We've been asked to quote a build-it-yourself remote control quadcopter for a large toy company, for ages 14 and up. They expect to take 50,000 kits a year. The buyer builds it at the kitchen table without tools or glue, flies it, takes it apart and builds it again, so leave some spare places for adding and rearranging things. It has to fly with the customer's own 2.4 GHz remote and their standard battery: one 3.7 V, 400 mAh lithium cell, 35 x 20 x 7.5 mm, with a BT2.0 plug that also fits their USB charging lead.

It's for living rooms and calm days outside. We need six minutes in the air, at about 14 W in hover. On 3.7 V it should still lift a quarter more than its own weight. Keep it under 80 g ready to fly and under 300 mm across everything. It takes off from carpet, so only the feet may come closer than 10 mm to the floor. Beginners will hit the sofa and land hard: at half a metre a second nothing may break and the propellers may not touch anything. It will also end up on its back, and then the propellers have to stay clear of the floor. If a rotor jams in hair or carpet, the motors must cut out by themselves.

On money: 9 dollars ex works, without the remote and the charging lead. The customer reopens the price every year and expects about 3% off each time, so I don't want a pile of different parts, or an assembly job on our side that gets dearer with wages. How you make it and who supplies what is up to you.

## Design

## What the flight asks of the frame

I start from a budget of 60 g. The pieces add up to more: plate 8, arms 9, legs 5, motor holders 4, guards 9, motors 14, propellers 1.4, battery 11.6, board and small parts 4.5 and leads 2 g, about 68 g. I size everything on 68 g.

- **Hover:** 68 g / 4 = 17 g a rotor. Arms and guard spokes take about 6% of the lift, so each rotor must make 18 g.
- **Bump:** ½ x 0.068 kg x (0.5 m/s)² = 8.5 mJ, taken by one guard.
- **Landing on one foot:** stopped within 1 mm, the same energy gives 2 x 8.5 mJ / 1 mm = 17 N.

Flight loads are small. Full lift of 28 g is 0.27 N. Bumps, landings and the builder's hands decide the frame.

## Four rotors on one cell

| Drive | For | Against |
|---|---|---|
| Brushed coreless motor, direct | one switch a motor, no gears | brushes wear |
| Brushed motor with gears | slower, larger propeller | a pinion, gear and shaft more at each rotor |
| Brushless motor | long life | six switches a motor, 24 instead of 4 |

The price decides for the direct brushed drive: a 7 x 20 mm motor with a 1 mm shaft, 0.7 ohm and 0.77 mN m/A.

The propeller is 58 mm across. Ideal hover power goes with 1/diameter, so a 46 mm one needs 58 / 46 = 1.26 times as much. That would cut my estimate of 6.3 minutes to about 5.0.

| Each rotor (estimates) | Speed | Lift | Torque needed | Motor current |
|---|---|---|---|---|
| Hover | 19,600 rpm | 18 g | 0.90 mN m | 1.3 A |
| Full throttle, 3.7 V | 22,800 rpm | 24 g | 1.2 mN m | 1.7 A |
| Full throttle, fresh cell | 24,500 rpm | 28 g | 1.4 mN m | 1.9 A |

The blades' leading and trailing edges are 0.5 mm thick and fully round, because a finger can reach them and flat 0.3 mm edges would cut it sooner. I estimate 12% more blade drag for the thicker edges. Blade drag takes about 40% of the torque, so hover needs 0.86 x 1.05 = 0.90 mN m. That costs 0.4 minutes of flight.

At 1.9 A, less 0.1 A of free-running current, the motor gives 0.77 x 1.8 = 1.4 mN m. Hover loses 1.3² x 0.7 = 1.2 W in each winding, so the holder leaves an air gap round the can. The motor's two bronze bushes guide the shaft and a PTFE washer takes the lift.

## A joint that can be rebuilt

A one-piece frame would be cheapest to assemble, but it isn't a kit, and one broken guard would scrap it. Screws mean at least one at each of 16 joints, a driver, and threads in plastic that wear. I choose a push joint.

Every beam is a cross, 7.5 mm over its ribs, and every socket an octagon, so a beam fits the plate in steps of 45 degrees. Two pads in the socket stand 7.35 mm apart and the wall flexes oval round the beam. I estimate 15 to 30 N to push on or pull off. A solid 7.5 mm square would add about 6 g over four arms, and a tube would need a long core.

## Plate, arms and legs

The plate has 5 x 5 sockets at 12 mm pitch and measures 58.5 mm square. The arms stand in its corners, 33.9 mm from the centre, so they can be shorter than from the middle of a side. Board and grid lie at 45 degrees to the arms and it flies as an X.

Each arm is an L. Its stub goes down through the plate and 9.25 mm into the leg, so one beam end holds both. The motors stand 88 mm from the centre, which leaves about 19 mm between blade tips and plate.

A 3 N side load on the end of a guard's arc, 69 mm out from the stub, bends the arm with 207 N mm. At a side hole the section modulus is 16 mm³, which gives about 13 MPa. ABS yields near 40 MPa. The 17 N landing, 10 mm out from the stub, gives 170 / 25 = 7 MPa in the leg's beam.

## Guards that also work upside down

The arc has a radius of 43 mm and covers the outer 146 degrees. Two spokes pass under the blades and rise outside them, about 9 mm from the tips at blade height. At an estimated 0.5 N/mm, the bump gives √(2 x 8.5 x 0.5) = 2.9 N and 6 mm of movement.

The arc's top is 65.3 mm above the floor, 9.7 mm higher than the propeller hubs and about 5 mm higher than the battery leads. On its back, the aircraft rests on four arcs.

## Board, battery and leads

The 47 x 27 mm board lies on two foam pads under two rubber bands. Two more bands press the battery up between six stops with about 6.5 N, against its weight of 0.11 N. Four pins carry all the bands, and an elastic ring on each tail keeps the lower ones on.

On a fresh cell a stalled motor would draw up to 4.2 / 0.7 = 6 A, but its plug is rated at 2.5 A. The controller therefore limits each motor to a mean of 2 A and cuts all four when one stands still for 0.2 s. The battery plug is rated at 9 A, for 7.6 A at full throttle.

Motor leads loop beside the arms to four plugs. Clockwise motors have mirrored brushes, so all four sockets are wired alike. Motors, cell, plugs, button and bands are bought.

## Pieces and how they are made

At 50,000 to 200,000 of each a year, moulds pay for themselves. One arm, leg, guard and holder serve all four corners.

| Piece | No. | Material | Process and what it asks |
|---|---|---|---|
| Centre plate | 1 | ABS | injection moulding, parted on the web; no slides |
| Arm | 4 | ABS | injection moulding on its side; holes across the parting |
| Leg | 4 | ABS | injection moulding, one slide; cored knee |
| Guard | 4 | ABS | injection moulding, dished parting, one slide |
| Motor holder | 4 | ABS | injection moulding, two slides |
| Propeller | 2 + 2 | PP | injection moulding, twisted parting; round 0.5 mm edges |
| Band pin | 4 | PA6 | injection moulding lying down; no slides |
| Band keeper | 4 | TPE | injection moulding |
| Board pad | 2 | foam | die cutting from adhesive strip |
| Flight board | 1 | FR4 | etched, placed and reflowed |

## Building and repairing it

1. Push the arms through the plate and the legs on from below.
2. Slide on guards, then holders; press in the motors from below.
3. Fit pins and keepers, then board and bands, then battery and bands.
4. Plug in, check directions, pull the battery plug again, and press on the propellers last.

Pips on the blades tell the hands apart: one for anticlockwise, two for clockwise. A propeller takes about 30 N to press on, and the loosest motor seat holds about 32 N, so a finger must support the motor. To change a guard, the holder comes off first.

## Check against the brief

| Target | Verdict |
|---|---|
| No tools or glue to build | to be tested; the tightest motor may need 75 N, and if a 14-year-old's thumb can't give that, the holder's crush ribs need a closer tolerance |
| Rebuild, spare places | 21 free sockets, but only six clear of the board from above; motors and pins are pressed in once and stay in; wear of the push joints to be tested |
| Customer's remote and battery | battery fits, 0.6 mm play, and the board's lead has the BT2.0 socket for its plug; radio link to be tested, once the customer has given us the remote's protocol |
| 6 minutes, 14 W | to be tested; the switches pulse, so the cell gives an estimated 3.8 A for the motors' 4 x 1.3 A: 14.1 W, and 6.3 minutes from a full 400 mAh; six minutes take 380 mAh, so if the cell gives less, the frame must be lightened |
| Lift 1.25 x weight at 3.7 V | to be tested; 4 x 24 x 0.94 / 68 = 1.33 |
| Under 80 g | met, 68 g by sum |
| Under 300 mm | met, 271 mm over the bumpers |
| 10 mm over the floor | met, 12.6 mm at the pin tails |
| Bump and landing at 0.5 m/s | to be tested; missed for a chair leg, which fits the 85 mm or so between two guards' arcs and can reach the blades, so the arcs must go further round |
| Propellers clear when on its back | met at rest, 9.7 mm |
| Cut-out on a jam | to be tested; it rests on the firmware |
| 9 dollars, 3% a year | not costed, which must be done before we quote; served by direct drive, shared mouldings, no screws and assembly by the buyer |

Weak spots:

- The upper spokes begin to yield at about 6 N inward or 4 N vertically, so the guards are for slow bumps and don't keep fingers out. The blades' tips end in a flat face with sharp corners, which must be rounded too. Before release the propellers' round 0.5 mm edges must be tested on a dummy finger at 24,500 rpm. If they cut it, they must be made thicker still, and lift and minutes worked out again.
- The lift margin is thin: flips need a fresh cell and height.
- The push joints depend on the moulds: 0.1 mm looser leaves only 5 to 10 N of grip, so the sockets' pads must be corrected at the mould trials.

design.py (build123d, millimetres) builds the pieces and their assembly, and ends with product, the parts list, where each made piece names the folder of its shop programs. Its other words: bodies: what moves as one, the first standing still; joins: how the copies of a body hold; joints: a tree, each at 0 in the pose drawn; holds_by: the pair that keeps a setting, or hand, or load; stops: copies that meet at the end of a range; cables: drawn only; order: each copy with the way it comes from, and how far; show: about six seconds of the product at work; in_place: wound, tied or threaded where it sits; yearly: how many are made in a year; spec: the ratings, loads, sizes and flows of such a product; drives: what moves each axis; balances: it walks, flies, swims or balances; tolerances: datums, sizes and fits that matter, by piece.

FILE: design.py
"""DIY block quadcopter: cross-section beams pushed into octagonal sockets, four coreless motors, a strapped flight board."""

import math

from build123d import *


# The building system
BEAM = 7.5  # over the ribs of every beam
PLAY = 0.1  # between the wall of a seat and what it takes
SLEEVE, SLEEVE_R = 10, 1.5  # across the flats round a socket, and the radius of its corners
# Every socket is a spring: two opposite pads stand closer than the beam is wide, and the wall flexes oval into the play at the other flats.
CLUTCH, CLUTCH_W = 0.15, 2  # interference and width of the pads: 15 to 30 N to push on or pull off, under 1% of strain in the wall
SOCKET, SLEEVE_SOCKET = BEAM + PLAY, BEAM + 3 * PLAY  # across the flats in the plate, and at the mouth of a sleeve
NOSE_L, NOSE_TAPER = 8, 0.125  # a beam's ends narrow, since a blind socket can't flex at its floor
GRIP, CRUSH_W = 0.2, 0.1  # interference and crest of the crush ribs for the pins, which are pressed in once
RIB_FLANK, RIB_RAMP = 30, 1.25  # of pads and crush ribs
SPINE, SIDE_RIB, RIB_TAPER, RIB_ROOT_R = 2.4, 3.0, 0.05, 0.8  # the two ribs of a beam's cross
HOLE, HOLE_PITCH = 1.4, 3
LEAD_IN, SMALL_LEAD_IN = 0.5, 0.3
DRAFT = 0.5

# Centre plate
GRID, CELLS = 12, 5
CELL, PLATE_H, WEB, WEB_TOP = 10.5, 6, 1, 3.75
PLATE_W, PLATE_CORNER = (CELLS - 1) * GRID + CELL, 2
BRIDGE = 2
PIN_BOSS, PIN_BOSS_H = 4.3, 2
SKIRT, SKIRT_RIB = 9.5, 1.2  # under the web each socket is a thin skirt, tied to the next by a rib
CLUTCH_TOP = 1.2  # the pads on a skirt reach so high
STOP_W, STOP_T, STOP_H, STOP_EDGE, STOP_PLAY = 3.6, 1.6, 3.5, 0.5, 0.6  # six stops round the battery
CORNER = (CELLS - 1) / 2 * GRID * math.sqrt(2)
DECK_ANGLE = 45

# Leg
LEG_SOCKET_H = 18.5
LEG_BORE_H, LEG_CORE_H, LEG_CORE = 9.5, 7.5, (7.3, 7)  # the socket, and the cored knee under it
LEG_L, LEG_ANGLE, LEG_TOE, LEG_HOLES = 18, 45, 1.3, 5
LEG_SOCKET_HOLES = (6, 12)

# Heights and radii of the frame
PLATE_Z = LEG_SOCKET_H + (LEG_L + BEAM / 2 - LEG_TOE) * math.sin(math.radians(LEG_ANGLE))
DECK_Z = PLATE_Z + PLATE_H
ARM_Z = DECK_Z + BEAM / 2
ROTOR_R = 88

# Motor holder
HOLDER_L, HOLDER_BORE_L = 15, 10  # depth of the bore
BARREL, BARREL_R, BARREL_UP, BARREL_DOWN, BARREL_EDGE = 10.5, 3, 5.5, 6.5, 0.3
CAN_RIBS, CAN_GAP = 3, 0.35  # the downwash cools the can through the gap between the ribs
CAN_GRIP, CAN_CREST, CAN_FLANK = 0.15, 0.05, 20  # interference, crest and flank of the ribs: the widest moulded seat still grips the smallest can, and a thumb pushes it in
LUG_L, LUG_W, LUG_H, LUG_OPENING, LUG_DRAFT = 1.8, 3, 1, 5.8, 10
HOLDER_HOLE_X = -8
HOLDER_MOUTH = Plane((-HOLDER_L, 0, 0), x_dir=(0, 0, 1), z_dir=(-1, 0, 0))

# Arm
ARM_L = ROTOR_R - HOLDER_L + HOLDER_BORE_L - CORNER
ARM_STUB = 19
ARM_HEEL_R = 2

# Guard, about the motor's axis at the height of the arm
COLLAR_L = 9
COLLAR_X = -HOLDER_L - COLLAR_L / 2
COLLAR_MOUTH = HOLDER_MOUTH.offset(COLLAR_L)
RING_X, RING_R, RING_Z = 2, 43, 21.5
ROD, RING_H, NIB_D, KNOB_D = 2.2, 3.6, 2, 2.3
RING_ANGLE, SKIRT_ANGLE = 72, 69
BUMPER_L, BUMPER_OUT, BUMPER_H, BUMPER_Z = 9, 1.5, 1.6, RING_Z - 1.2
SPOKE = [  # x, y, z, width, height
    (-22, 3.6, 0, 4, 3.8),
    (-15, 8.8, 0, 4, 3.8),
    (-8, 13.6, 0, 3.9, 3.8),
    (-2, 15.8, 0, 3.8, 3.6),
    (5, 15.4, 0, 3.7, 3.4),
    (12, 15.2, 0.4, 3.2, 3.2),
    (18.5, 18, 1.6, 2.5, 2.9),
    (24.5, 24, 5.1, 2.1, 2.6),
    (28.2, 28.3, 11, 2, 2.3),
    (29.9, 30.3, 16.5, 2, 2.1),
    (30.3, 30.8, RING_Z - 0.7, 2, 2),
]

# Motor: coreless 720, with z = 0 at the can's front face
MOTOR_D, MOTOR_L, CAP_L, CAN_EDGE_R = 7, 20, 2, 0.3
SHAFT_D, SHAFT_OUT = 1, 5.2
CAN_WALL, STEM_D, STEM_L = 0.5, 2.4, 14  # the wall closes the magnet's circuit
BUSH_D, BUSH_L, BUSH_PLAY = 1.8, 2, 0.04
MAGNET_D, MAGNET_L = 3.8, 12.5
CUP_D, CUP_BORE, CUP_L = 5.7, 4.1, 13.5
WASHER_T, FLANGE_T, COMMUTATOR_D, COMMUTATOR_L = 0.3, 1, 1.8, 2.5
CAP_SPIGOT, CAP_BORE, CAP_FLOOR = 1.5, 5, 1.5
BRUSH_T, BRUSH_H, BRUSH_Z, LEAD_SPAN = 0.1, 0.8, -17.4, 3
MOTOR_Z = ARM_Z + BARREL_UP

# Propeller, with z = 0 in the plane of the blades
PROP_R = 29
HUB_D, HUB_FOOT_D, HUB_TOP_D = 3.8, 3.2, 2.5
HUB_DOWN, HUB_UP, HUB_BAND = 4.2, 2.2, 1.4
PROP_BORE, PROP_GRIP_L = 0.97, 1.7
PROP_BORE_BAND = [-0.05, 0.01]  # the widest bore still grips; the core pin is ground to the band's middle at the tool's trial
PROP_GUIDE = 1.04  # the rest of the bore only guides the shaft
BLADE_EDGE = 0.5  # thickness of both edges, which are fully round to spare fingers
AEROFOIL = [(0, 0), (0.07, 0.7), (0.3, 1), (0.6, 0.97), (0.85, 0.7), (1, 0)]  # share of the width from the leading edge, share of the swell there
CAMBER = 0.04  # of the width
BLADE = [  # radius, width seen from above without the edges' rounds (they add BLADE_EDGE), blade angle, thickness
    (0.8, 2.8, 24, 1.3),
    (4, 4.9, 24, 1.15),
    (8, 6.8, 22, 1),
    (15, 7.9, 16, 0.85),
    (22, 7.3, 11.5, 0.8),
    (26.5, 6, 9.5, 0.8),
    (PROP_R, 4.6, 9, 0.8),
]
PIP_D, PIP_R, PIP_PITCH = 1, 4, 1.5  # one pip on each anticlockwise blade, two on each clockwise one, as by their motors' sockets
PROP_Z = MOTOR_Z + SHAFT_OUT
PROP_ANGLES = (22, 14, 104, 109)

# Band pins and bands, in the plate's axes
PIN_D, PIN_L, PIN_HEAD_D, PIN_HEAD_H = 2, 29, 4.5, 1.2
PIN_COLLAR_D = 3.4
PEG, PEG_L = PIN_D + GRIP, WEB + PIN_BOSS_H  # an octagon under the collar, so that the tail passes the ribs unharmed
PIN_X, PIN_Y = GRID / 2, GRID * 3 / 2
BAND = 1.3
KEEPER_D, KEEPER_H, KEEPER_Z = 4.5, 2.5, -2 * BAND  # an elastic ring on each pin's tail, which keeps the battery's bands on
GROOVE_D, KEEPER_BORE = 1.7, 1.6  # it is stretched over the tail and snaps into a groove

# Flight board, about its own middle
BOARD_L, BOARD_W, BOARD_T, BOARD_R, BOARD_X = 47, 27, 1, 0.5, 2.5
BOARD_HOLE, BOARD_HOLES = 2.2, [(x, y) for x in (-20.5, 10) for y in (-10.5, 10.5)]
PAD_L, PAD_W, PAD_T, PAD_R, PAD_X = 16, 4, 2, 1, 21.3
BUTTON_X, BUTTON_BODY, BUTTON_BODY_H, BUTTON_D, BUTTON_H, BUTTON_TRAVEL = 0.8, 4.5, 2.5, 2.6, 5, 0.25
COVER_T, COVER_STUD_D, COVER_STUD_PITCH = 0.2, 0.7, 3  # the switch's steel cover sits on four studs
PORTS = [(15, -10.4, 0), (15, 10.4, 180), (-1, 10.4, 180), (-1, -10.4, 0)]  # x, y and turn of each motor's socket
PORT_W, PORT_BACK, PORT_FRONT, PORT_H = 4.2, 2, 2.5, 1.4  # Molex Pico-EZmate 78171, 2 poles
PLUG_W, PLUG_L, PLUG_H, PORT_FLOOR, PORT_PITCH = 3, 3.5, 1.2, 0.35, 1.2  # Molex Pico-EZmate 78172
SUPPLY_HOLE, SUPPLY_HOLES = 1.15, [(16, -5.4), (16, -0.8)]  # plus, minus
AERIAL_HOLE, AERIAL_AT = 0.6, (-18.5, -5.5)
MOTOR_WIRE, SUPPLY_WIRE, AERIAL_WIRE = 0.7, 1.7, 0.8
BEAD_WALL, BEAD_H = 1, 1.5  # silicone round the root of each soldered lead

# Battery: 752035 pouch cell
POUCH_L, POUCH_W, POUCH_T, FLAP_L, FLAP_T = 35, 20, 7.5, 4, 1
POUCH_R, PROTECTION = 1.5, (3.6, 17, 0.8)  # edge radius, and the cell's protection board
PROTECTION_X, PROTECTION_Z = (POUCH_L - FLAP_L) / 2, -POUCH_T / 4 - FLAP_T
TAPE_T, TAPE_LAP = 0.1, 5  # polyimide tape over the tabs, the board and the leads' ends
CELL_LEAD_PITCH, CELL_LEAD_Z = 1.8, PROTECTION_Z - PROTECTION[2] - SUPPLY_WIRE / 2  # the leads lie along the board and leave at the side
INLINE_W, INLINE_T, INLINE_L, INLINE_PITCH = 6, 3.4, 11, 2
INLINE_NOSE, INLINE_WALL, INLINE_GRIP_L = 6, 0.6, 4
INLINE_AT, INLINE_LEAN = (50, 13, 38), 25

ON_FLOOR = (Align.CENTER, Align.CENTER, Align.MIN)
HANGING = (Align.CENTER, Align.CENTER, Align.MAX)


def mirrored(part):
    with BuildPart(mode=Mode.PRIVATE) as other_hand:
        mirror(part, Plane.XZ)
    return other_hand.part


def octagon(flats, corner_radius=0):
    with BuildSketch(mode=Mode.PRIVATE) as outline:
        RegularPolygon(flats / 2, 8, major_radius=False, rotation=22.5)
        if corner_radius:
            fillet(outline.vertices(), corner_radius)
    return outline.sketch


def seat_rib(tip, crest, top, foot, flank=RIB_FLANK):
    """A rib along Z that points at the axis, with a crest of that width; it has a ramp above top."""
    sunk = 2 * LEAD_IN
    root = crest / 2 + sunk * math.tan(math.radians(flank))
    steps = [(tip + LEAD_IN, top + RIB_RAMP), (tip, top), (tip, foot)]
    with BuildSketch(mode=Mode.PRIVATE) as section:
        Polygon((0, crest / 2), (0, -crest / 2), (sunk, -root), (sunk, root), align=None)
    with BuildPart(mode=Mode.PRIVATE) as rib:
        loft([Pos(x, 0, z) * section.sketch for x, z in steps], ruled=True)
    return rib.part


def octagon_loft(steps):
    """Steps of size across the flats and height."""
    with BuildPart(mode=Mode.PRIVATE) as body:
        loft([Pos(0, 0, z) * octagon(flats) for flats, z in steps], ruled=True)
    return body.part


def opening(depth):
    """How much a drafted bore widens over that depth."""
    return 2 * depth * math.tan(math.radians(DRAFT))


def socket_bore(depth):
    """The room for a beam in a sleeve, from z = 0 down, with a lead-in; the two pads bear on the tips of the beam's spine."""
    pad = seat_rib((BEAM - CLUTCH) / 2, CLUTCH_W, -RIB_RAMP, -depth)
    with BuildPart(mode=Mode.PRIVATE) as bore:
        add(octagon_loft([(SLEEVE_SOCKET + LEAD_IN, 0), (SLEEVE_SOCKET, -LEAD_IN), (SLEEVE_SOCKET - opening(depth), -depth)]))
        with PolarLocations(0, 2):
            add(pad, mode=Mode.SUBTRACT)
    return bore.part


def plate_bore():
    """The room for a beam in the plate. On the skirt two pairs of flats lean in as pads: a beam that lies along the grid meets one pair, a diagonal one the other."""
    with BuildSketch(mode=Mode.PRIVATE) as waist:
        add(octagon(SOCKET))
        for angle in (DECK_ANGLE, 2 * DECK_ANGLE):
            Rectangle(BEAM - CLUTCH, CELL, rotation=angle, mode=Mode.INTERSECT)
    top, under_web = (SOCKET + opening(z - CLUTCH_TOP) for z in (PLATE_H - LEAD_IN, WEB_TOP - WEB))
    steps = [(octagon(top + LEAD_IN), PLATE_H), (octagon(top), PLATE_H - LEAD_IN), (octagon(under_web), WEB_TOP - WEB),
             (waist.sketch, CLUTCH_TOP), (waist.sketch, LEAD_IN), (octagon(SOCKET + SMALL_LEAD_IN), 0)]
    with BuildPart(mode=Mode.PRIVATE) as bore:
        loft([Pos(0, 0, z) * outline for outline, z in steps], ruled=True)
    return bore.part


def pin_bore():
    """The room for a band pin's peg, from z = 0 down, with a lead-in and four crush ribs."""
    flats = PEG + PLAY
    rib = seat_rib((PEG - GRIP) / 2, CRUSH_W, -LEAD_IN, -PEG_L)
    with BuildPart(mode=Mode.PRIVATE) as bore:
        add(octagon_loft([(flats + SMALL_LEAD_IN, 0), (flats, -LEAD_IN), (flats, -PEG_L)]))
        with PolarLocations(0, 4):
            add(rib, mode=Mode.SUBTRACT)
    return bore.part


def side_holes(places, dense_side):
    """Drafted holes along Y at (x, z, number): the even ones go through, the odd ones are blind from one side."""
    grow = BEAM / 2 * math.tan(math.radians(2 * DRAFT))
    mouths = [Plane((x, 0, z), z_dir=(0, side, 0)) for x, z, number in places for side in ((dense_side,) if number % 2 else (1, -1))]
    with BuildPart(mode=Mode.PRIVATE) as holes:
        with Locations(mouths):
            Cone(HOLE / 2 - grow, HOLE / 2 + grow, BEAM, align=ON_FLOOR)
    return holes.part


def plate_wall(outline, to):
    """A drafted wall from the top of the web, where it is widest, up or down to that height."""
    with BuildPart(mode=Mode.PRIVATE) as wall:
        extrude(Pos(0, 0, WEB_TOP) * outline, amount=abs(to - WEB_TOP), dir=(0, 0, to - WEB_TOP), taper=DRAFT)
    return wall.part


def strip(length, width):
    with BuildSketch(mode=Mode.PRIVATE) as outline:
        Rectangle(length, width)
    return outline.sketch


def battery_stop():
    with BuildPart(mode=Mode.PRIVATE) as stop:
        add(plate_wall(strip(STOP_W, STOP_T), -STOP_H))
        chamfer(stop.edges().group_by(Axis.Z)[0], STOP_EDGE)
    return stop.part


def make_centre_plate():
    span = (CELLS - 1) * GRID
    cell, bridge = plate_wall(octagon(CELL), PLATE_H), plate_wall(strip(span, BRIDGE), PLATE_H)
    skirt, rib = plate_wall(octagon(SKIRT), 0), plate_wall(strip(span, SKIRT_RIB), 0)
    stop, bore, pin_hole = battery_stop(), plate_bore(), pin_bore()
    cells = [place.position for place in GridLocations(GRID, GRID, CELLS, CELLS).local_locations]
    sockets = [Pos(p) * Rot(0, 0, 90 if p.X * p.Y < 0 else 0) for p in cells]  # in each corner, the pads lie along the arm
    with BuildPart() as plate:
        with BuildSketch(Plane.XY.offset(WEB_TOP)) as web:
            Rectangle(PLATE_W - LEAD_IN, PLATE_W - LEAD_IN)
            chamfer(web.vertices(), PLATE_CORNER)
        extrude(amount=-WEB)
        with Locations(cells):
            add([cell, skirt])
        with PolarLocations((PLATE_W - SKIRT) / 2, 4), GridLocations(0, GRID, 1, CELLS):  # the rim keeps its full wall
            add(skirt)
        with PolarLocations(0, 2, angular_range=180), GridLocations(0, GRID, 1, CELLS):
            add([bridge, rib])
        with GridLocations(POUCH_L + 2 * STOP_PLAY + STOP_T, 0, 2, 1):
            add(stop, rotation=(0, 0, 90))
        with GridLocations(GRID, POUCH_W + 2 * STOP_PLAY + STOP_T, 2, 2):
            add(stop)
        with Locations(sockets):
            add(bore, mode=Mode.SUBTRACT)
        with Locations((0, 0, WEB_TOP)), GridLocations(GRID, GRID, CELLS - 1, CELLS - 1):
            Cylinder(PIN_BOSS / 2, WEB + PIN_BOSS_H, align=HANGING)
            add(pin_hole, mode=Mode.SUBTRACT)
    return plate.part


def beam_section():
    """The side ribs, which carry the holes, lie along x and taper for draft."""
    half, tip, root = BEAM / 2, SIDE_RIB / 2 - RIB_TAPER, SIDE_RIB / 2
    with BuildSketch(mode=Mode.PRIVATE) as cross:
        Polygon((0, 0), (half, 0), (half, tip), (SPINE / 2, root), (SPINE / 2, half), (0, half), align=None)
        fillet(cross.vertices().sort_by_distance((SPINE / 2, root))[0], RIB_ROOT_R)
        mirror(about=Plane.XZ)
        mirror(about=Plane.YZ)
    return cross.sketch


def rib_tips(end):
    """The four outermost edges of a beam's end face."""
    return end.edges().sort_by(lambda edge: (edge.center() - end.center()).length)[-4:]


def make_arm():
    """The origin is where the axes of the beam and of its stub meet."""
    with BuildPart() as arm:
        with BuildLine() as axis:
            Polyline((ARM_L, 0, 0), (0, 0, 0), (0, 0, -ARM_STUB))
        sweep(Plane.YZ.offset(ARM_L) * beam_section(), axis.wire(), transition=Transition.RIGHT)
        fillet(arm.edges().filter_by(Axis.Y).sort_by_distance((-BEAM, 0, BEAM))[0], ARM_HEEL_R)
        chamfer(rib_tips(arm.faces().sort_by(Axis.X)[-1]) + rib_tips(arm.faces().sort_by(Axis.Z)[0]), LEAD_IN)
        with BuildSketch(Plane.XZ):
            with Locations((ARM_L, 0), Pos(0, -ARM_STUB) * Rot(0, 0, -90)):
                for side in (1, -1):
                    Polygon(*[(-NOSE_L, side * BEAM / 2), (0, side * (BEAM / 2 - NOSE_TAPER)), (0, side * BEAM)][::side], align=None)
        extrude(amount=SPINE, both=True, mode=Mode.SUBTRACT)
        along = [(k * HOLE_PITCH, 0, k) for k in range(int(ARM_L / HOLE_PITCH))]
        down = [(0, -k * HOLE_PITCH, k) for k in range(1, int(ARM_STUB / HOLE_PITCH))]
        add(side_holes(along + down, -1), mode=Mode.SUBTRACT)
    return arm.part


def leg_bore():
    with BuildPart(mode=Mode.PRIVATE) as bore:
        add(socket_bore(LEG_BORE_H))
        add(octagon_loft(zip(LEG_CORE, (-LEG_BORE_H, -LEG_BORE_H - LEG_CORE_H))))
    return bore.part


def make_leg():
    """z = 0 is the face under the plate."""
    slope = math.radians(LEG_ANGLE)
    knee = Plane((0, 0, -LEG_SOCKET_H), x_dir=(0, 1, 0), z_dir=(math.cos(slope), 0, -math.sin(slope)))
    with BuildPart() as leg:
        extrude(knee.offset(-HOLE_PITCH) * beam_section(), amount=LEG_L + HOLE_PITCH)
        chamfer(rib_tips(leg.faces().sort_by(Axis(knee.origin, knee.z_dir))[-1]), LEG_TOE)
        with BuildPart() as sleeve:
            extrude(octagon(SLEEVE, SLEEVE_R), amount=-LEG_SOCKET_H)
            chamfer(sleeve.edges().group_by(Axis.Z)[0], LEG_TOE)
        add(leg_bore(), mode=Mode.SUBTRACT)
        spots = [knee.offset((k + 1) * HOLE_PITCH).origin for k in range(LEG_HOLES)]
        add(side_holes([(p.X, p.Z, k) for k, p in enumerate(spots)] + [(0, -z, 0) for z in LEG_SOCKET_HOLES], 1), mode=Mode.SUBTRACT)
    return leg.part


def motor_bore():
    """A drafted bore with three straight crush ribs that grip the 7 mm can; the can enters from below."""
    top = MOTOR_D / 2 + CAN_GAP
    foot = top + opening(BARREL_UP + BARREL_DOWN) / 2
    rib = mirror(seat_rib((MOTOR_D - CAN_GRIP) / 2, CAN_CREST, BARREL_DOWN - 2 * RIB_RAMP, -BARREL_UP, CAN_FLANK), Plane.XY, mode=Mode.PRIVATE)
    with BuildPart(mode=Mode.PRIVATE) as bore:
        with BuildSketch(Plane.XZ.rotated((0, 0, 180))):
            Polygon((0, -BARREL_DOWN), (foot + SMALL_LEAD_IN, -BARREL_DOWN), (foot, LEAD_IN - BARREL_DOWN), (top, BARREL_UP), (0, BARREL_UP), align=None)
        revolve(axis=Axis.Z)
        with PolarLocations(0, CAN_RIBS, 180):
            add(rib, mode=Mode.SUBTRACT)
    return bore.part


def make_motor_holder():
    """The origin is where the arm's axis meets the motor's."""
    lean = 2 * math.tan(math.radians(2 * DRAFT))
    levels = [(-BARREL_DOWN, BARREL_EDGE), (BARREL_EDGE - BARREL_DOWN, 0), (0, 0), (BARREL_UP - BARREL_EDGE, 0), (BARREL_UP, BARREL_EDGE)]
    with BuildPart() as holder:
        loft([Pos(0, 0, z) * octagon(BARREL - abs(z) * lean - 2 * edge, BARREL_R) for z, edge in levels], ruled=True)
        extrude(HOLDER_MOUTH * octagon(SLEEVE, SLEEVE_R), amount=SOCKET / 4 - HOLDER_L)
        add(motor_bore(), mode=Mode.SUBTRACT)
        with BuildSketch(Plane.XY.offset(BARREL_UP)):  # four lugs stop the can against the thrust
            with PolarLocations(LUG_OPENING / 2, 4):
                Rectangle(LUG_L, LUG_W, align=(Align.MIN, Align.CENTER))
        extrude(amount=LUG_H, taper=LUG_DRAFT)
        add(HOLDER_MOUTH * socket_bore(HOLDER_BORE_L), mode=Mode.SUBTRACT)
        with Locations((HOLDER_HOLE_X, 0, SLEEVE / 2)):
            Hole(HOLE / 2, SLEEVE / 4)
        with Locations(Plane.YZ.offset(BARREL / 2)):
            Hole(HOLE / 2, BARREL / 4)
    return holder.part


def spoke_path():
    return Edge.make_spline([row[:3] for row in SPOKE])


def spoke():
    path, sections = spoke_path(), []
    for *point, width, height in SPOKE:
        way = path.tangent_at(path.param_at_point(point))
        across = Vector(0, 0, 1).cross(way).normalized()
        with BuildSketch(Plane(point, x_dir=way.cross(across), z_dir=way), mode=Mode.PRIVATE) as section:
            Ellipse(height / 2, width / 2)
        sections.append(section.sketch)
    with BuildPart(mode=Mode.PRIVATE) as rod:
        loft(sections)
    return rod.part


def make_guard():
    """The origin is where the arm's axis meets the motor's."""
    ring_axis = Axis((RING_X, 0, 0), (0, 0, 1))

    def radial(angle):
        return Plane.XZ.shift_origin((RING_X, 0, 0)).rotated((0, 0, angle))

    with BuildPart() as guard:
        with BuildSketch(radial(-SKIRT_ANGLE)):
            with Locations((RING_R, RING_Z - (RING_H - ROD) / 2)):
                SlotOverall(RING_H, ROD, rotation=90)
        revolve(axis=ring_axis, revolution_arc=2 * SKIRT_ANGLE)
        for start in (SKIRT_ANGLE - 1, -RING_ANGLE - 1):  # the arc ends in two thinner nibs
            with BuildSketch(radial(start)):
                with Locations((RING_R, RING_Z)):
                    Circle(NIB_D / 2)
            revolve(axis=ring_axis, revolution_arc=RING_ANGLE - SKIRT_ANGLE + 2)
        fillet(guard.faces().filter_by(GeomType.PLANE).sort_by(Axis.X)[:2].edges(), NIB_D / 3)
        with BuildPart() as bumper:
            with BuildSketch(Plane.XY.offset(BUMPER_Z)):
                with Locations((RING_X + RING_R + ROD / 2, 0)):
                    SlotOverall(BUMPER_L, 2 * BUMPER_OUT, rotation=90)
            extrude(amount=BUMPER_H / 2, both=True)
            fillet(bumper.edges().filter_by(Axis.Z, reverse=True), BUMPER_H / 3)
        left = spoke()
        add([left, mirror(left, Plane.XZ, mode=Mode.PRIVATE)])
        x, y, z, *_ = SPOKE[-1]
        with Locations((x, y, z), (x, -y, z)):
            Sphere(KNOB_D / 2)
        extrude(COLLAR_MOUTH * octagon(SLEEVE, SLEEVE_R), amount=-COLLAR_L)
        add(COLLAR_MOUTH * socket_bore(COLLAR_L), mode=Mode.SUBTRACT)
        with Locations((COLLAR_X, 0, SLEEVE / 2)):
            Hole(HOLE / 2, SLEEVE / 4)
    return guard.part


def blade_line(row, side):
    """From trailing to leading edge of a blade section that turns anticlockwise: its upper face (side 1), mean line (0) or lower face (-1)."""
    radius, width, angle, thickness = row
    slope = math.tan(math.radians(angle))
    return [(radius, width * (0.5 - back), width * ((0.5 - back) * slope + 4 * CAMBER * back * (1 - back)) + side * (BLADE_EDGE + swell * (thickness - BLADE_EDGE)) / 2)
            for back, swell in AEROFOIL[::-1]]


def propeller(pips):
    """It turns anticlockwise."""
    with BuildPart(mode=Mode.PRIVATE) as rotor:
        sections = []
        for row in BLADE:
            upper, mean, lower = blade_line(row, 1), blade_line(row, 0), blade_line(row, -1)
            bulge = Vector(0, BLADE_EDGE / 2, 0)
            with BuildLine(mode=Mode.PRIVATE) as aerofoil:
                Spline(upper)
                ThreePointArc(upper[-1], Vector(mean[-1]) + bulge, lower[-1])
                Spline(lower[::-1])
                ThreePointArc(lower[0], Vector(mean[0]) - bulge, upper[0])
            sections.append(Face(aerofoil.wire()))
        loft(sections)
        with Locations([(PIP_R + k * PIP_PITCH, 0, PIP_D / 2) for k in range(pips)]):
            Sphere(PIP_D / 2)
        add(rotor.part, rotation=(0, 0, 180))
        with BuildSketch(Plane.XZ) as hub:
            Polygon((0, -HUB_DOWN), (HUB_FOOT_D / 2, -HUB_DOWN), (HUB_D / 2, -HUB_BAND), (HUB_D / 2, HUB_BAND), (HUB_TOP_D / 2, HUB_UP), (0, HUB_UP), align=None)
            fillet(hub.vertices().group_by(Axis.Y)[-1].sort_by(Axis.X)[-1], 1)
        revolve(axis=Axis.Z)
        with Locations(Plane((0, 0, -HUB_DOWN), z_dir=(0, 0, -1))):
            CounterSinkHole(PROP_GUIDE / 2, PROP_GUIDE / 2 + SMALL_LEAD_IN, HUB_DOWN - PROP_GRIP_L, 60)
            Hole(PROP_BORE / 2, HUB_DOWN)
    return rotor.part


def make_propeller_ccw():
    return propeller(pips=1)


def make_propeller_cw():
    return mirrored(propeller(pips=2))


def make_band_pin():
    """z = 0 is the underside of the plate."""
    shank, collar, head, neck = PIN_D / 2, PIN_COLLAR_D / 2, PIN_HEAD_D / 2, GROOVE_D / 2
    under_head = PLATE_H + 2 * BAND
    tip, flank = under_head - PIN_L, shank - neck
    with BuildPart() as pin:
        with BuildSketch(Plane.XZ) as half:
            Polygon((0, tip), (shank - SMALL_LEAD_IN, tip), (shank, tip + LEAD_IN),
                    (shank, KEEPER_Z - KEEPER_H), (neck, KEEPER_Z - KEEPER_H + flank), (neck, KEEPER_Z - flank), (shank, KEEPER_Z),
                    (shank, WEB_TOP), (collar, WEB_TOP), (collar, PLATE_H), (PIN_D / 2, PLATE_H), (PIN_D / 2, under_head),
                    (head, under_head), (head, under_head + PIN_HEAD_H), (0, under_head + PIN_HEAD_H), align=None)
            fillet(half.vertices().group_by(Axis.X)[-1].sort_by(Axis.Y)[-1], PIN_HEAD_H / 2)
        revolve(axis=Axis.Z)
        add(octagon_loft([(PEG, WEB_TOP), (PEG, WEB_TOP - PEG_L), (GROOVE_D, WEB_TOP - PEG_L - 2 * LEAD_IN)]))
    return pin.part


def make_band_keeper():
    """z = 0 is the face that the bands lie on."""
    with BuildPart() as keeper:
        with BuildSketch(Plane.XZ) as half:
            with Locations((KEEPER_BORE / 2, 0)):
                Rectangle((KEEPER_D - KEEPER_BORE) / 2, KEEPER_H, align=(Align.MIN, Align.MAX))
            fillet(half.vertices().group_by(Axis.X)[-1], KEEPER_H / 4)
            chamfer(half.vertices().group_by(Axis.X)[0], SMALL_LEAD_IN)
        revolve(axis=Axis.Z)
    return keeper.part


def rubber_band(layer, face, way, level_y, run_y, run_z):
    """A loop round the four pins, the first (0) or second (1) from a face of the plate; it stays level to level_y, and its two long runs pass over or under what it holds."""
    wrap = (PIN_D + BAND) / 2
    x, y, run_x, at_pins = PIN_X + wrap, PIN_Y + wrap, PIN_X + wrap - layer * BAND, face + way * (layer + 0.5) * BAND
    quarter = [(run_x, run_y, run_z), (x, level_y, at_pins), (x, y, at_pins)]
    half = quarter + [(-a, b, c) for a, b, c in quarter[::-1]]
    with BuildPart(mode=Mode.PRIVATE) as band:
        with BuildLine() as loop:
            FilletPolyline((run_x, 0, run_z), *half, (-run_x, 0, run_z), radius=wrap)
        with BuildSketch(Plane((run_x, 0, run_z), z_dir=(0, 1, 0))):
            Circle(BAND / 2)
        sweep(path=loop.wire())
        mirror(about=Plane.XZ)
    return band.part


def board_band(layer):
    return rubber_band(layer, PLATE_H, 1, PIN_Y - 1, BOARD_W / 2 + 0.3, PLATE_H + PAD_T + BOARD_T + BAND / 2)


def battery_band(layer):
    return rubber_band(layer, 0, -1, PIN_Y - 2 + layer / 2, POUCH_W / 2 - 0.1, -POUCH_T - BAND / 2)


def make_lower_board_band():
    return board_band(0)


def make_upper_board_band():
    return board_band(1)


def make_battery_band():
    return battery_band(0)


def make_second_battery_band():
    return battery_band(1)


def make_flight_board():
    with BuildPart() as board:
        with BuildSketch():
            RectangleRounded(BOARD_L, BOARD_W, BOARD_R)
            for diameter, places in ((BOARD_HOLE, BOARD_HOLES), (SUPPLY_HOLE, SUPPLY_HOLES), (AERIAL_HOLE, [AERIAL_AT])):
                with Locations(places):
                    Circle(diameter / 2, mode=Mode.SUBTRACT)
        extrude(amount=BOARD_T)
    return board.part


def make_board_pad():  # keeps the chips off the plate and damps the gyro
    with BuildPart() as pad:
        with BuildSketch():
            RectangleRounded(PAD_W, PAD_L, PAD_R)
        extrude(amount=PAD_T)
    return pad.part


def bead(wire_d):
    with BuildPart(mode=Mode.PRIVATE) as blob:
        Cylinder(wire_d / 2 + BEAD_WALL, BEAD_H, align=ON_FLOOR)
        fillet(blob.edges().sort_by(Axis.Z)[-1], BEAD_WALL * 0.9)
        Hole(wire_d / 2)
    return blob.part


def make_supply_strain_relief():
    return bead(SUPPLY_WIRE)


def make_aerial_strain_relief():
    return bead(AERIAL_WIRE)


def make_switch():
    with BuildPart() as switch:
        Box(BUTTON_BODY, BUTTON_BODY, BUTTON_BODY_H - COVER_T, align=ON_FLOOR)
        chamfer(switch.edges().filter_by(Axis.Z), 0.4)
        with GridLocations(3.2, BUTTON_BODY + 1, 2, 2):
            Box(0.6, 1.6, 0.3, align=ON_FLOOR)
        with GridLocations(COVER_STUD_PITCH, COVER_STUD_PITCH, 2, 2):
            Cylinder(COVER_STUD_D / 2, BUTTON_BODY_H + COVER_T, align=ON_FLOOR)
        with Locations((0, 0, BUTTON_BODY_H)):
            Hole(BUTTON_D / 2 + 0.05, BUTTON_BODY_H / 2 + BUTTON_TRAVEL)
    return switch.part


def make_switch_cover():
    with BuildPart() as cover:
        with BuildSketch(Plane.XY.offset(BUTTON_BODY_H)) as outline:
            Rectangle(BUTTON_BODY, BUTTON_BODY)
            chamfer(outline.vertices(), 0.4)
            Circle(BUTTON_D / 2 + 0.05, mode=Mode.SUBTRACT)
            with GridLocations(COVER_STUD_PITCH, COVER_STUD_PITCH, 2, 2):
                Circle(COVER_STUD_D / 2, mode=Mode.SUBTRACT)
        extrude(amount=-COVER_T)
    return cover.part


def make_switch_button():
    with BuildPart() as button:
        with Locations((0, 0, BUTTON_BODY_H / 2)):
            Cylinder(BUTTON_D / 2, BUTTON_H - BUTTON_BODY_H / 2, align=ON_FLOOR)
        fillet(button.edges().sort_by(Axis.Z)[-1], 0.3)
    return button.part


def plug_outline(more):
    """One cut corner keys the plug."""
    with BuildSketch(Plane.XY.offset(PORT_FLOOR), mode=Mode.PRIVATE) as outline:
        with Locations((0, (PORT_BACK - PORT_FRONT) / 2)):
            Rectangle(PLUG_W + more, PLUG_L + more)
        chamfer(outline.vertices().sort_by_distance((PLUG_W, PLUG_L))[0], 0.6)
    return outline.sketch


def make_motor_socket():
    with BuildPart() as socket:
        with Locations((0, (PORT_BACK - PORT_FRONT) / 2)):
            Box(PORT_W, PORT_BACK + PORT_FRONT, PORT_H, align=ON_FLOOR)
        extrude(plug_outline(0), amount=PORT_H, mode=Mode.SUBTRACT)
        with Locations((0, -PORT_FRONT, PORT_H)):
            Box(2 * PORT_PITCH, PORT_FRONT, PORT_H - 2 * PORT_FLOOR, align=HANGING, mode=Mode.SUBTRACT)
    return socket.part


def make_motor_plug():
    with BuildPart() as plug:
        extrude(plug_outline(0.04), amount=PLUG_H)
        chamfer(plug.edges().group_by(Axis.Z)[0], 0.1)
    return plug.part


def tube(outside, bore, top, length):
    with BuildPart(mode=Mode.PRIVATE) as ring:
        with BuildSketch(Plane.XY.offset(top)):
            Circle(outside / 2)
            Circle(bore / 2, mode=Mode.SUBTRACT)
        extrude(amount=-length)
    return ring.part


def make_motor_can():
    with BuildPart() as can:
        Cylinder(MOTOR_D / 2, MOTOR_L - CAP_L, align=HANGING)
        fillet(can.edges().sort_by(Axis.Z)[-1], CAN_EDGE_R)
        add(tube(MOTOR_D - 2 * CAN_WALL, STEM_D, -CAN_WALL, MOTOR_L), mode=Mode.SUBTRACT)
        with Locations((0, 0, -STEM_L)):
            Cylinder(STEM_D / 2, MOTOR_L, align=HANGING, mode=Mode.SUBTRACT)
        Hole(BUSH_D / 2)
    return can.part


def make_motor_magnet():
    return tube(MAGNET_D, STEM_D, MAGNET_L - STEM_L, MAGNET_L)


def make_motor_bush():
    return tube(BUSH_D, SHAFT_D + BUSH_PLAY, 0, BUSH_L)


def make_motor_cap():
    with BuildPart() as cap:
        with Locations((0, 0, -MOTOR_L)):
            Cylinder(MOTOR_D / 2, CAP_L, align=ON_FLOOR)
            Cylinder(MOTOR_D / 2 - CAN_WALL, CAP_L + CAP_SPIGOT, align=ON_FLOOR)
        chamfer(cap.edges().sort_by(Axis.Z)[0], 0.4)
        with Locations((0, 0, CAP_FLOOR - MOTOR_L)):
            Cylinder(CAP_BORE / 2, CAP_L + CAP_SPIGOT, align=ON_FLOOR, mode=Mode.SUBTRACT)
        with Locations((0, 0, CAP_FLOOR - MOTOR_L)), PolarLocations(LEAD_SPAN / 2, 2):
            with Locations((0, (COMMUTATOR_D + BRUSH_T) / 2)):
                Box(BRUSH_H, BRUSH_T, CAP_FLOOR, align=HANGING, mode=Mode.SUBTRACT)
    return cap.part


def make_motor_brush():
    """A leaf that trails on a commutator turning anticlockwise; its tail passes through the cap to the lead."""
    left, right = (LEAD_SPAN - BRUSH_H) / 2, (LEAD_SPAN + BRUSH_H) / 2
    with BuildPart() as brush:
        with BuildSketch(Plane.XZ.offset(-COMMUTATOR_D / 2)):
            Polygon((left, -MOTOR_L), (right, -MOTOR_L), (right, BRUSH_Z + BRUSH_H), (-BRUSH_H, BRUSH_Z + BRUSH_H), (-BRUSH_H, BRUSH_Z), (left, BRUSH_Z), align=None)
        extrude(amount=-BRUSH_T)
    return brush.part


def make_motor_cap_cw():
    return mirrored(make_motor_cap())


def make_motor_brush_cw():
    """The clockwise motor's brushes trail the other way, and plus lies on the other side of the commutator."""
    return mirrored(make_motor_brush())


def make_motor_shaft():
    with BuildPart() as shaft:
        with Locations((0, 0, SHAFT_OUT)):
            Cylinder(SHAFT_D / 2, SHAFT_OUT + MOTOR_L - CAP_FLOOR, align=HANGING)
        chamfer(shaft.edges().filter_by(GeomType.CIRCLE), 0.15)
    return shaft.part


def make_motor_washer():
    return tube(BUSH_D, SHAFT_D, -STEM_L - BUSH_PLAY, WASHER_T - BUSH_PLAY)


def make_motor_commutator():
    with BuildPart() as commutator:
        add(tube(CUP_BORE, SHAFT_D, -STEM_L - WASHER_T, FLANGE_T))
        add(tube(COMMUTATOR_D, SHAFT_D, -STEM_L - WASHER_T, FLANGE_T + COMMUTATOR_L))
    return commutator.part


def make_motor_winding():
    return tube(CUP_D, CUP_BORE, CUP_L - STEM_L - WASHER_T - FLANGE_T, CUP_L)


def pouch(start, end, less=0):
    """The cell's outline from x = start to end, less so much all round."""
    with BuildPart(mode=Mode.PRIVATE) as block:
        with BuildSketch(Plane.YZ.offset(start)):
            with Locations((0, -POUCH_T / 2)):
                RectangleRounded(POUCH_W - 2 * less, POUCH_T - 2 * less, POUCH_R - less)
        extrude(amount=end - start)
    return block.part


def make_battery():
    """z = 0 is the face under the plate; the sealed flap is at +x."""
    shoulder = POUCH_L / 2 - FLAP_L
    with BuildPart() as battery:
        add(pouch(-POUCH_L / 2, shoulder - TAPE_LAP))
        fillet(battery.faces().sort_by(Axis.X)[0].edges(), POUCH_R / 2)
        add(pouch(shoulder - TAPE_LAP, shoulder, TAPE_T))
        with Locations((shoulder, 0, PROTECTION_Z)):
            Box(2 * (FLAP_L - TAPE_T), PROTECTION[1], FLAP_T, align=ON_FLOOR)
    return battery.part


def make_battery_tape():
    start = POUCH_L / 2 - FLAP_L - TAPE_LAP
    with BuildPart() as tape:
        add(pouch(start, POUCH_L / 2))
        add(pouch(start, POUCH_L / 2 - TAPE_T, TAPE_T), mode=Mode.SUBTRACT)
        with BuildSketch(Plane.XZ):
            with Locations((PROTECTION_X, CELL_LEAD_Z)):
                SlotCenterToCenter(CELL_LEAD_PITCH, SUPPLY_WIRE + PLAY)
        extrude(amount=POUCH_W, mode=Mode.SUBTRACT)
    return tape.part


def make_protection_board():
    with BuildPart() as board:
        Box(*PROTECTION, align=HANGING)
        with Locations((0, 3.5, -PROTECTION[2]), (0, 6.8, -PROTECTION[2])):  # monitor chip and double MOSFET
            Box(2.8, 3, 1, align=HANGING)
        with Locations((0, 1.2, -PROTECTION[2])):  # thermistor
            Box(1.6, 0.8, 0.5, align=HANGING)
    return board.part


def inline_nose(more):
    """Two cut corners key the plug."""
    with BuildSketch(mode=Mode.PRIVATE) as outline:
        Rectangle(INLINE_T - 2 * INLINE_WALL + more, INLINE_W - 2 * INLINE_WALL + more)
        chamfer(outline.vertices().group_by(Axis.X)[-1], 0.7)
    return outline.sketch


def make_battery_socket():
    with BuildPart() as socket:
        Box(INLINE_T, INLINE_W, INLINE_L, align=ON_FLOOR)
        fillet(socket.edges().filter_by(Axis.Z), 0.5)
        extrude(inline_nose(0), amount=INLINE_NOSE, mode=Mode.SUBTRACT)
    return socket.part


def make_battery_plug():
    with BuildPart() as plug:
        extrude(inline_nose(0.04), amount=INLINE_NOSE - LEAD_IN)
        chamfer(plug.edges().group_by(Axis.Z)[-1], SMALL_LEAD_IN)
        Box(INLINE_T - INLINE_WALL, INLINE_W - INLINE_WALL, INLINE_GRIP_L, align=HANGING)
    return plug.part

quarters = [Rot(0, 0, 90 * k) for k in range(4)]
deck = Pos(0, 0, PLATE_Z) * Rot(0, 0, DECK_ANGLE)
board_place = deck * Pos(BOARD_X, 0, PLATE_H + PAD_T)
board_top = board_place * Pos(0, 0, BOARD_T)
button_place = board_top * Pos(BUTTON_X, 0)
ports = [board_top * Pos(x, y) * Rot(0, 0, turn) for x, y, turn in PORTS]
arm_ends = [q * Pos(ROTOR_R, 0, ARM_Z) for q in quarters]
motors = [q * Pos(ROTOR_R, 0, MOTOR_Z) for q in quarters]
propellers = [Pos(m.position.X, m.position.Y, PROP_Z) * Rot(0, 0, angle) for m, angle in zip(motors, PROP_ANGLES)]
ccw_motors, cw_motors = motors[0::2], motors[1::2]
pins = [deck * Pos(x, y) for x in (-PIN_X, PIN_X) for y in (-PIN_Y, PIN_Y)]
protection_place = deck * Pos(PROTECTION_X, 0, PROTECTION_Z)
inline_place = Pos(INLINE_AT) * Rot(0, -INLINE_LEAN, 0)

if __name__ == "__main__":
    arm, leg, guard, holder, pin, pad = make_arm(), make_leg(), make_guard(), make_motor_holder(), make_band_pin(), make_board_pad()
    ccw, cw, port, plug = make_propeller_ccw(), make_propeller_cw(), make_motor_socket(), make_motor_plug()
    can, magnet, bush, cap, brush = make_motor_can(), make_motor_magnet(), make_motor_bush(), make_motor_cap(), make_motor_brush()
    shaft, washer, commutator, winding = make_motor_shaft(), make_motor_washer(), make_motor_commutator(), make_motor_winding()
    cap_cw, brush_cw, keeper = make_motor_cap_cw(), make_motor_brush_cw(), make_band_keeper()
    assembly = Compound(children=[
        deck * make_centre_plate(),  # Centre plate-1
        *[q * Pos(CORNER, 0, ARM_Z) * arm for q in quarters],  # Arm
        *[q * Pos(CORNER, 0, PLATE_Z) * leg for q in quarters],  # Leg
        *[place * guard for place in arm_ends],  # Guard
        *[place * holder for place in arm_ends],  # Motor holder
        *[place * can for place in ccw_motors],  # Motor can
        *[place * magnet for place in ccw_motors],  # Motor magnet
        *[place * Pos(0, 0, z) * bush for place in ccw_motors for z in (0, BUSH_L - STEM_L)],  # Motor bush
        *[place * cap for place in ccw_motors],  # Motor cap
        *[place * Rot(0, 0, turn) * brush for place in ccw_motors for turn in (0, 180)],  # Motor brush
        *[place * shaft for place in ccw_motors],  # Motor shaft
        *[place * washer for place in ccw_motors],  # Motor washer
        *[place * commutator for place in ccw_motors],  # Motor commutator
        *[place * winding for place in ccw_motors],  # Motor winding
        *[place * can for place in cw_motors],  # Motor can CW
        *[place * magnet for place in cw_motors],  # Motor magnet CW
        *[place * Pos(0, 0, z) * bush for place in cw_motors for z in (0, BUSH_L - STEM_L)],  # Motor bush CW
        *[place * cap_cw for place in cw_motors],  # Motor cap CW
        *[place * Rot(0, 0, turn) * brush_cw for place in cw_motors for turn in (0, 180)],  # Motor brush CW
        *[place * shaft for place in cw_motors],  # Motor shaft CW
        *[place * washer for place in cw_motors],  # Motor washer CW
        *[place * commutator for place in cw_motors],  # Motor commutator CW
        *[place * winding for place in cw_motors],  # Motor winding CW
        *[place * ccw for place in propellers[0::2]],  # Propeller CCW
        *[place * cw for place in propellers[1::2]],  # Propeller CW
        *[place * pin for place in pins],  # Band pin
        *[place * Pos(0, 0, KEEPER_Z) * keeper for place in pins],  # Band keeper
        *[board_place * Pos(x, 0, -PAD_T) * pad for x in (-PAD_X, PAD_X)],  # Board pad
        board_place * make_flight_board(),  # Flight board-1
        button_place * make_switch(),  # Switch-1
        button_place * make_switch_cover(),  # Switch cover-1
        button_place * make_switch_button(),  # Switch button-1
        *[place * port for place in ports],  # Motor socket
        *[place * plug for place in ports],  # Motor plug
        *[board_top * Pos(hole) * make_supply_strain_relief() for hole in SUPPLY_HOLES],  # Supply strain relief
        board_top * Pos(AERIAL_AT) * make_aerial_strain_relief(),  # Aerial strain relief-1
        deck * make_lower_board_band(),  # Lower board band-1
        deck * make_upper_board_band(),  # Upper board band-1
        deck * make_battery(),  # Battery-1
        protection_place * make_protection_board(),  # Protection board-1
        deck * make_battery_tape(),  # Battery tape-1
        deck * make_battery_band(),  # Battery band-1
        deck * make_second_battery_band(),  # Second battery band-1
        inline_place * make_battery_socket(),  # Battery socket-1
        inline_place * make_battery_plug(),  # Battery plug-1
    ])


def spot(place, x=0, y=0, z=0):
    return (place * Pos(x, y, z)).position


def heading(place, x=0, y=0, z=0):
    return spot(place, x, y, z) - place.position


def wire(d, colour, start, way_out, between, end, way_in):
    """A lead that leaves start along way_out, loops through the points between and arrives at end along way_in."""
    points = [Vector(p) for p in (start, *between, end)]
    ways = [Vector(way_out), *((b - a).normalized() for a, b in zip(points, points[2:])), Vector(way_in)]
    return {"d": d, "finish": f"{colour} plastic", "through": [["frame", list(p), list(w)] for p, w in zip(points, ways)]}


MOTOR_LOOPS = [  # from the board to each motor
    [(26, -4, 43), (32, -15, 40.5), (44, -22, 32), (61, -18, 24), (75, -5, 21.5), (84, -1, 22.5)],
    [(-4, 22, 43.5), (-14, 28, 44.5), (-20, 39, 42), (-13, 55, 35), (-4, 69, 27), (-1, 83, 22.5)],
    [(-14, 11, 44.5), (-23, 10, 44.5), (-45, 13, 42), (-60, 19, 37), (-73, 19, 28), (-85, 6, 24)],
    [(14, -13, 44.5), (21, -25, 41.5), (21, -38, 32), (13, -53, 24), (5, -68, 21.5), (1, -83, 22.5)],
]
BOARD_ARCH = [(23, 10.5, 55), (32, 12, 59.5), (41, 13, 55)]
BATTERY_LOOP = [(52, 13, 26, 0), (44, 13, 20.5, 0), (35, 12.5, 21.5, 30), (28, 4.5, 25, 45), (22.5, 1.5, 27.5, 0)]  # x, y, z and the turn of the pair
AERIAL_LOOP, AERIAL_TIP = [(-8.3, -21, 48), (-8.2, -30, 51)], (-7.7, -42, 53)


def motor_leads(k):
    """Plus and minus: white and black on an anticlockwise motor, red and blue on a clockwise one, whose brushes are mirrored."""
    colours, hand = (("red", "blue"), -1) if k % 2 else (("white", "black"), 1)
    return [wire(MOTOR_WIRE, colour, spot(ports[k], side * PORT_PITCH / 2, (PORT_BACK - PORT_FRONT - PLUG_L) / 2, PORT_FLOOR + PLUG_H - MOTOR_WIRE / 2), heading(ports[k], y=-1),
                 [Vector(p) + Vector(0, 0, side * MOTOR_WIRE * 0.6) for p in MOTOR_LOOPS[k]],
                 spot(motors[k], side * LEAD_SPAN / 2, hand * side * (COMMUTATOR_D + BRUSH_T) / 2, -MOTOR_L), (0, 0, 1))
            for side, colour in zip((-1, 1), colours)]


def supply_leads():
    leads = []
    for side, colour, hole in zip((-1, 1), ("red", "black"), SUPPLY_HOLES):
        beside, down = Vector(0, side * INLINE_PITCH / 2, 0), heading(inline_place, z=-1)
        leads.append(wire(SUPPLY_WIRE, colour, spot(board_top, *hole), (0, 0, 1), [Vector(p) + beside for p in BOARD_ARCH], spot(inline_place, z=INLINE_L) + beside, down))
        loop = [spot(Pos(x, y, z) * Rot(0, 0, turn), *beside) for x, y, z, turn in BATTERY_LOOP]
        taped = [spot(deck, PROTECTION_X + side * CELL_LEAD_PITCH / 2, y, CELL_LEAD_Z) for y in (-POUCH_W / 2, -POUCH_W / 3, 0)]
        leads.append(wire(SUPPLY_WIRE, colour, spot(inline_place, z=-INLINE_GRIP_L) + beside, down, [*loop, *taped[:-1]], taped[-1], heading(deck, y=1)))
    return leads


def copies(name, count=4):
    return [f"{name}-{n}" for n in range(1, count + 1)]


def motor_copies(n, *parts):
    """The copies of these parts in rotor n's motor: 1 and 3 turn anticlockwise, 2 and 4 clockwise."""
    hand, k = "" if n % 2 else " CW", (n + 1) // 2
    return [f"Motor {part}{hand}-{number}" for part in parts for number in ((2 * k - 1, 2 * k) if part in ("bush", "brush") else (k,))]


MOTORS = {  # two part numbers, by the ending of their pieces' names
    "": "coreless brushed motor 720 CCW, white and black leads, 3.7 V 3 W 45000 rpm 0.7 ohm, N42H magnet",
    " CW": "coreless brushed motor 720 CW, red and blue leads, 3.7 V 3 W 45000 rpm 0.7 ohm, N42H magnet",
}
MOTOR_PARTS = {  # material, finish, grams
    "can": ("steel", "nickel", 1.75),
    "magnet": ("neodymium", "nickel", 0.6),
    "bush": ("sintered bronze", "bronze", 0.025),
    "cap": ("PA6", "#eadcc8 plastic", 0.1),
    "brush": ("phosphor bronze", "bronze", 0.003),
    "shaft": ("stainless steel 420", "stainless steel", 0.15),
    "washer": ("PTFE", "white plastic", 0.001),
    "commutator": ("PBT-GF30", "black plastic", 0.05),
    "winding": ("copper", "copper", 0.8),
}
BATTERY = "LiPo cell 752035, 3.7 V 400 mAh 25C, with 10 A protection board and thermistor"
SWITCH = "tact switch 4.5 x 4.5 x 5 SMD"
BATTERY_BANDS = ["Battery band-1", "Second battery band-1"]
PROPELLER_OF = ["Propeller CCW-1", "Propeller CW-1", "Propeller CCW-2", "Propeller CW-2"]
BEADS = [*copies("Supply strain relief", 2), "Aerial strain relief-1"]
ROTORS = range(1, 5)
stator = {n: motor_copies(n, "can", "magnet", "cap", "bush", "brush") for n in ROTORS}
armature = {n: motor_copies(n, "shaft", "washer", "commutator", "winding") for n in ROTORS}
outward = {n: list(heading(quarters[n - 1], x=1)) for n in ROTORS}
UP, DOWN = [0, 0, 1], [0, 0, -1]

product = {
    "name": "DIY block quadcopter",
    "yearly": 50000,
    "pieces": {
        "Centre plate": {"folder": "centre_plate", "material": "ABS", "finish": "#ffd226 plastic"},
        "Arm": {"folder": "arm", "material": "ABS", "finish": "#9fd468 plastic"},
        "Leg": {"folder": "leg", "material": "ABS", "finish": "#5ab6ee plastic"},
        "Guard": {"folder": "guard", "material": "ABS", "finish": "#68c2f2 plastic"},
        "Motor holder": {"folder": "motor_holder", "material": "ABS", "finish": "#5ab6ee plastic"},
        "Propeller CCW": {"folder": "propeller_ccw", "material": "PP", "finish": "#ec4436 plastic"},
        "Propeller CW": {"folder": "propeller_cw", "material": "PP", "finish": "#ec4436 plastic"},
        "Band pin": {"folder": "band_pin", "material": "PA6", "finish": "black plastic"},
        "Band keeper": {"folder": "band_keeper", "material": "TPE", "finish": "light grey rubber"},
        "Board pad": {"folder": "board_pad", "material": "foam", "finish": "black foam"},
        "Flight board": {"folder": "flight_board", "material": "FR4", "finish": "#1f7a5a plastic"},
        **{f"Motor {part}{hand}": {"bought": motor, "material": material, "finish": finish, "grams": grams}
           for hand, motor in MOTORS.items() for part, (material, finish, grams) in MOTOR_PARTS.items()},
        "Switch": {"bought": SWITCH, "material": "PA6", "finish": "black plastic", "grams": 0.06},
        "Switch cover": {"bought": SWITCH, "material": "stainless steel 304", "finish": "stainless steel", "grams": 0.02},
        "Switch button": {"bought": SWITCH, "material": "PA6", "finish": "black plastic", "grams": 0.02},
        "Motor socket": {"bought": "Molex Pico-EZmate 78171-0002 header, 2.5 A", "material": "PA6", "finish": "white plastic", "grams": 0.03},
        "Motor plug": {"bought": "Molex Pico-EZmate 78172-0002 plug, 2.5 A", "material": "PA6", "finish": "white plastic", "grams": 0.02},
        "Battery socket": {"bought": "BT2.0 in-line battery socket, 2 poles, 9 A", "material": "PA6", "finish": "white plastic", "grams": 0.25},
        "Battery plug": {"bought": "BT2.0 in-line battery plug, 2 poles, 9 A", "material": "PA6", "finish": "white plastic", "grams": 0.2},
        "Supply strain relief": {"bought": "neutral-cure RTV silicone adhesive", "material": "silicone", "finish": "clear", "grams": 0.01},
        "Aerial strain relief": {"bought": "neutral-cure RTV silicone adhesive, white", "material": "silicone", "finish": "white rubber", "grams": 0.01},
        "Battery": {"bought": BATTERY, "material": "aluminium laminate", "finish": "aluminium", "grams": 11.3},
        "Protection board": {"bought": BATTERY, "material": "FR4", "finish": "green plastic", "grams": 0.2},
        "Battery tape": {"bought": BATTERY, "material": "polyimide", "finish": "#d89a20 plastic", "grams": 0.08},
        "Lower board band": {"bought": "rubber band 25 x 1.3", "material": "rubber NR", "finish": "black rubber", "grams": 0.13},
        "Upper board band": {"bought": "rubber band 25 x 1.3", "material": "rubber NR", "finish": "black rubber", "grams": 0.13},
        "Battery band": {"bought": "rubber band 20 x 1.5", "material": "rubber NR", "finish": "black rubber", "grams": 0.13},
        "Second battery band": {"bought": "rubber band 20 x 1.5", "material": "rubber NR", "finish": "black rubber", "grams": 0.13},
    },
    "bodies": {"frame": ["Centre plate-1"], **{f"rotor {n}": [*armature[n], PROPELLER_OF[n - 1]] for n in ROTORS}, "button": ["Switch button-1"]},
    "joins": [
        *[[f"Arm-{n}", other, "press"] for n in ROTORS for other in ("Centre plate-1", f"Leg-{n}", f"Guard-{n}", f"Motor holder-{n}")],
        *[[*motor_copies(n, "can"), f"Motor holder-{n}", "press"] for n in ROTORS],
        *[[*motor_copies(n, "shaft"), PROPELLER_OF[n - 1], "press"] for n in ROTORS],
        *[[pin, "Centre plate-1", "press"] for pin in copies("Band pin")],
        *[[keeper, pin, "press"] for keeper, pin in zip(copies("Band keeper"), copies("Band pin"))],
        *[[part, "Flight board-1", "glue"] for part in [*copies("Board pad", 2), *BEADS]],
        *[[part, "Flight board-1", "solder"] for part in ["Switch-1", *copies("Motor socket")]],
        *[[f"Motor plug-{n}", f"Motor socket-{n}", "press"] for n in ROTORS],
        ["Protection board-1", "Battery-1", "solder"],
        ["Battery tape-1", "Battery-1", "glue"],
        ["Battery plug-1", "Battery socket-1", "press"],
        # The bands aren't knotted: each is an endless ring round the pins. The board's are stretched by 40% and pull with 0.6 N,
        # the battery's by 70% with 1.2 N, which holds it up between its stops with 6.5 N
        *[[band, held, "tie"] for band in ("Lower board band-1", "Upper board band-1") for held in ("Flight board-1", *copies("Band pin"))],
        *[[band, held, "tie"] for band in BATTERY_BANDS for held in ("Battery-1", *copies("Band pin"))],
    ],
    "joints": [
        *[{"name": f"rotor {n}", "type": "hinge", "on": "frame", "moves": f"rotor {n}", "at": list(motors[n - 1].position), "axis": UP if n % 2 else DOWN} for n in ROTORS],
        # The button keeps no setting: the dome inside the switch springs it back
        {"name": "button", "type": "slide", "on": "frame", "moves": "button", "at": list(button_place.position), "axis": DOWN, "range": [0, BUTTON_TRAVEL], "holds_by": ["Switch button-1", "Switch-1"]},
    ],
    "stops": [{"joint": "button", "at": BUTTON_TRAVEL, "between": ["Switch button-1", "Switch-1"]}],
    # Direct drives of 0.77 mN m an ampere; the speed is that without load. With its leads the aircraft weighs 68 g, and arms and spokes take 6% of the lift.
    # Hover: 18 g a rotor at 19600 rpm, 0.9 mN m and 1.3 A, with 1.2 W lost in the 0.7 ohm winding, which warms the can by about 35 K.
    # Full throttle, after the drop in 0.08 ohm of cell and 0.08 ohm of each switch and lead: 24 g at 22800 rpm on 3.7 V; on a full cell 28 g, 1.4 mN m and 1.9 A.
    "drives": [{"joint": f"rotor {n}", "by": motor_copies(n, "can", "shaft"), "rated": 0.0009, "peak": 0.0014, "speed": 270000} for n in ROTORS],
    "balances": True,  # it flies
    # VBAT: the cell, 3.7 V, 3.8 A in hover and 7.6 A at full throttle when fully charged, through its protection board, the in-line plug (9 A) and the 22 AWG pair to J5.
    # +3V0: U4 (MCP1700) from VBAT, 3.0 V, 40 mA, for the controller U1, the gyro U2 (I2C) and the receiver U3 (SPI, wire aerial at J6).
    # Rotors 1 to 4: 1.3 A each in hover and up to 1.9 A, switched by Q1 to Q4 (CSD17313Q2, 5 A) through sockets J1 to J4 (2.5 A) and a 28 AWG pair each.
    # Pin 1 of every socket is plus; the motors on J1 and J3 are built to turn anticlockwise, those on J2 and J4 clockwise.
    # U1 reads each motor's back-EMF through R12 to R15, limits its duty to a mean of 2 A from the start, and cuts all four when one stands still for 0.2 s.
    # There are no brakes or encoders. The button SW1 is an input of U1, for pairing and for stopping the motors; pulling the in-line plug cuts everything.
    "cables": [
        *[lead for k in range(4) for lead in motor_leads(k)],
        *supply_leads(),
        wire(AERIAL_WIRE, "white", spot(board_top, *AERIAL_AT), UP, AERIAL_LOOP, AERIAL_TIP, (0, -1, 0.1)),
    ],
    "order": [
        {"put": ["Centre plate-1"]},
        {"put": copies("Arm"), "from": UP, "travel": 25},
        {"put": copies("Leg"), "from": DOWN, "travel": 20},
        *[{"put": [f"Guard-{n}"], "from": outward[n], "travel": 25} for n in ROTORS],
        *[{"put": [f"Motor holder-{n}"], "from": outward[n], "travel": 15} for n in ROTORS],
        *[{"put": stator[n] + armature[n], "from": DOWN, "travel": 25} for n in ROTORS],
        {"put": copies("Band pin"), "from": UP, "travel": 30},
        {"put": copies("Band keeper"), "from": DOWN, "travel": 20},
        {"group": "board", "steps": [
            {"put": ["Flight board-1"]},
            {"put": ["Switch-1", "Switch cover-1", "Switch button-1"], "from": UP, "travel": 10},
            {"put": copies("Motor socket"), "from": UP, "travel": 10},
            {"put": BEADS, "in_place": "poured"},
            {"put": copies("Board pad", 2), "from": DOWN, "travel": 10},
        ]},
        {"put": ["@board"], "from": UP, "travel": 20},
        {"put": ["Lower board band-1"], "in_place": "wound"},
        {"put": ["Upper board band-1"], "in_place": "wound"},
        {"put": ["Battery-1", "Protection board-1", "Battery tape-1"], "from": DOWN, "travel": 30},
        *[{"put": [band], "in_place": "wound"} for band in BATTERY_BANDS],
        {"put": copies("Motor plug"), "from": UP, "travel": 10},
        {"put": ["Battery socket-1"], "from": UP, "travel": 20},  # it comes on the board's lead, as each plug comes on its own
        {"put": ["Battery plug-1"], "from": list(heading(inline_place, z=-1)), "travel": 10},
        {"put": PROPELLER_OF, "from": UP, "travel": 15},
    ],
    "show": [
        {"move": {"button": BUTTON_TRAVEL}, "seconds": 0.3},
        {"move": {"button": 0}, "light": True, "seconds": 0.3},
        {"move": {f"rotor {n}": 720 for n in ROTORS}, "seconds": 1.4, "steady": True},  # idle
        {"move": {f"rotor {n}": 3240 for n in ROTORS}, "seconds": 2, "steady": True},  # climb
        {"move": {f"rotor {n}": 5400 if n % 2 else 4320 for n in ROTORS}, "seconds": 1.3, "steady": True},  # turn: one diagonal runs faster
        {"move": {f"rotor {n}": 5760 if n % 2 else 4680 for n in ROTORS}, "seconds": 0.9},  # land
    ],
    "tolerances": {f"Propeller {hand}": {"features": [{"at": [PROP_BORE / 2, 0, -PROP_GRIP_L / 2], "size": PROP_BORE_BAND}]} for hand in ("CCW", "CW")},
    "spec": {"grams": 60, "volts": 3.7, "watts": 14, "run_hours": 0.1},
}
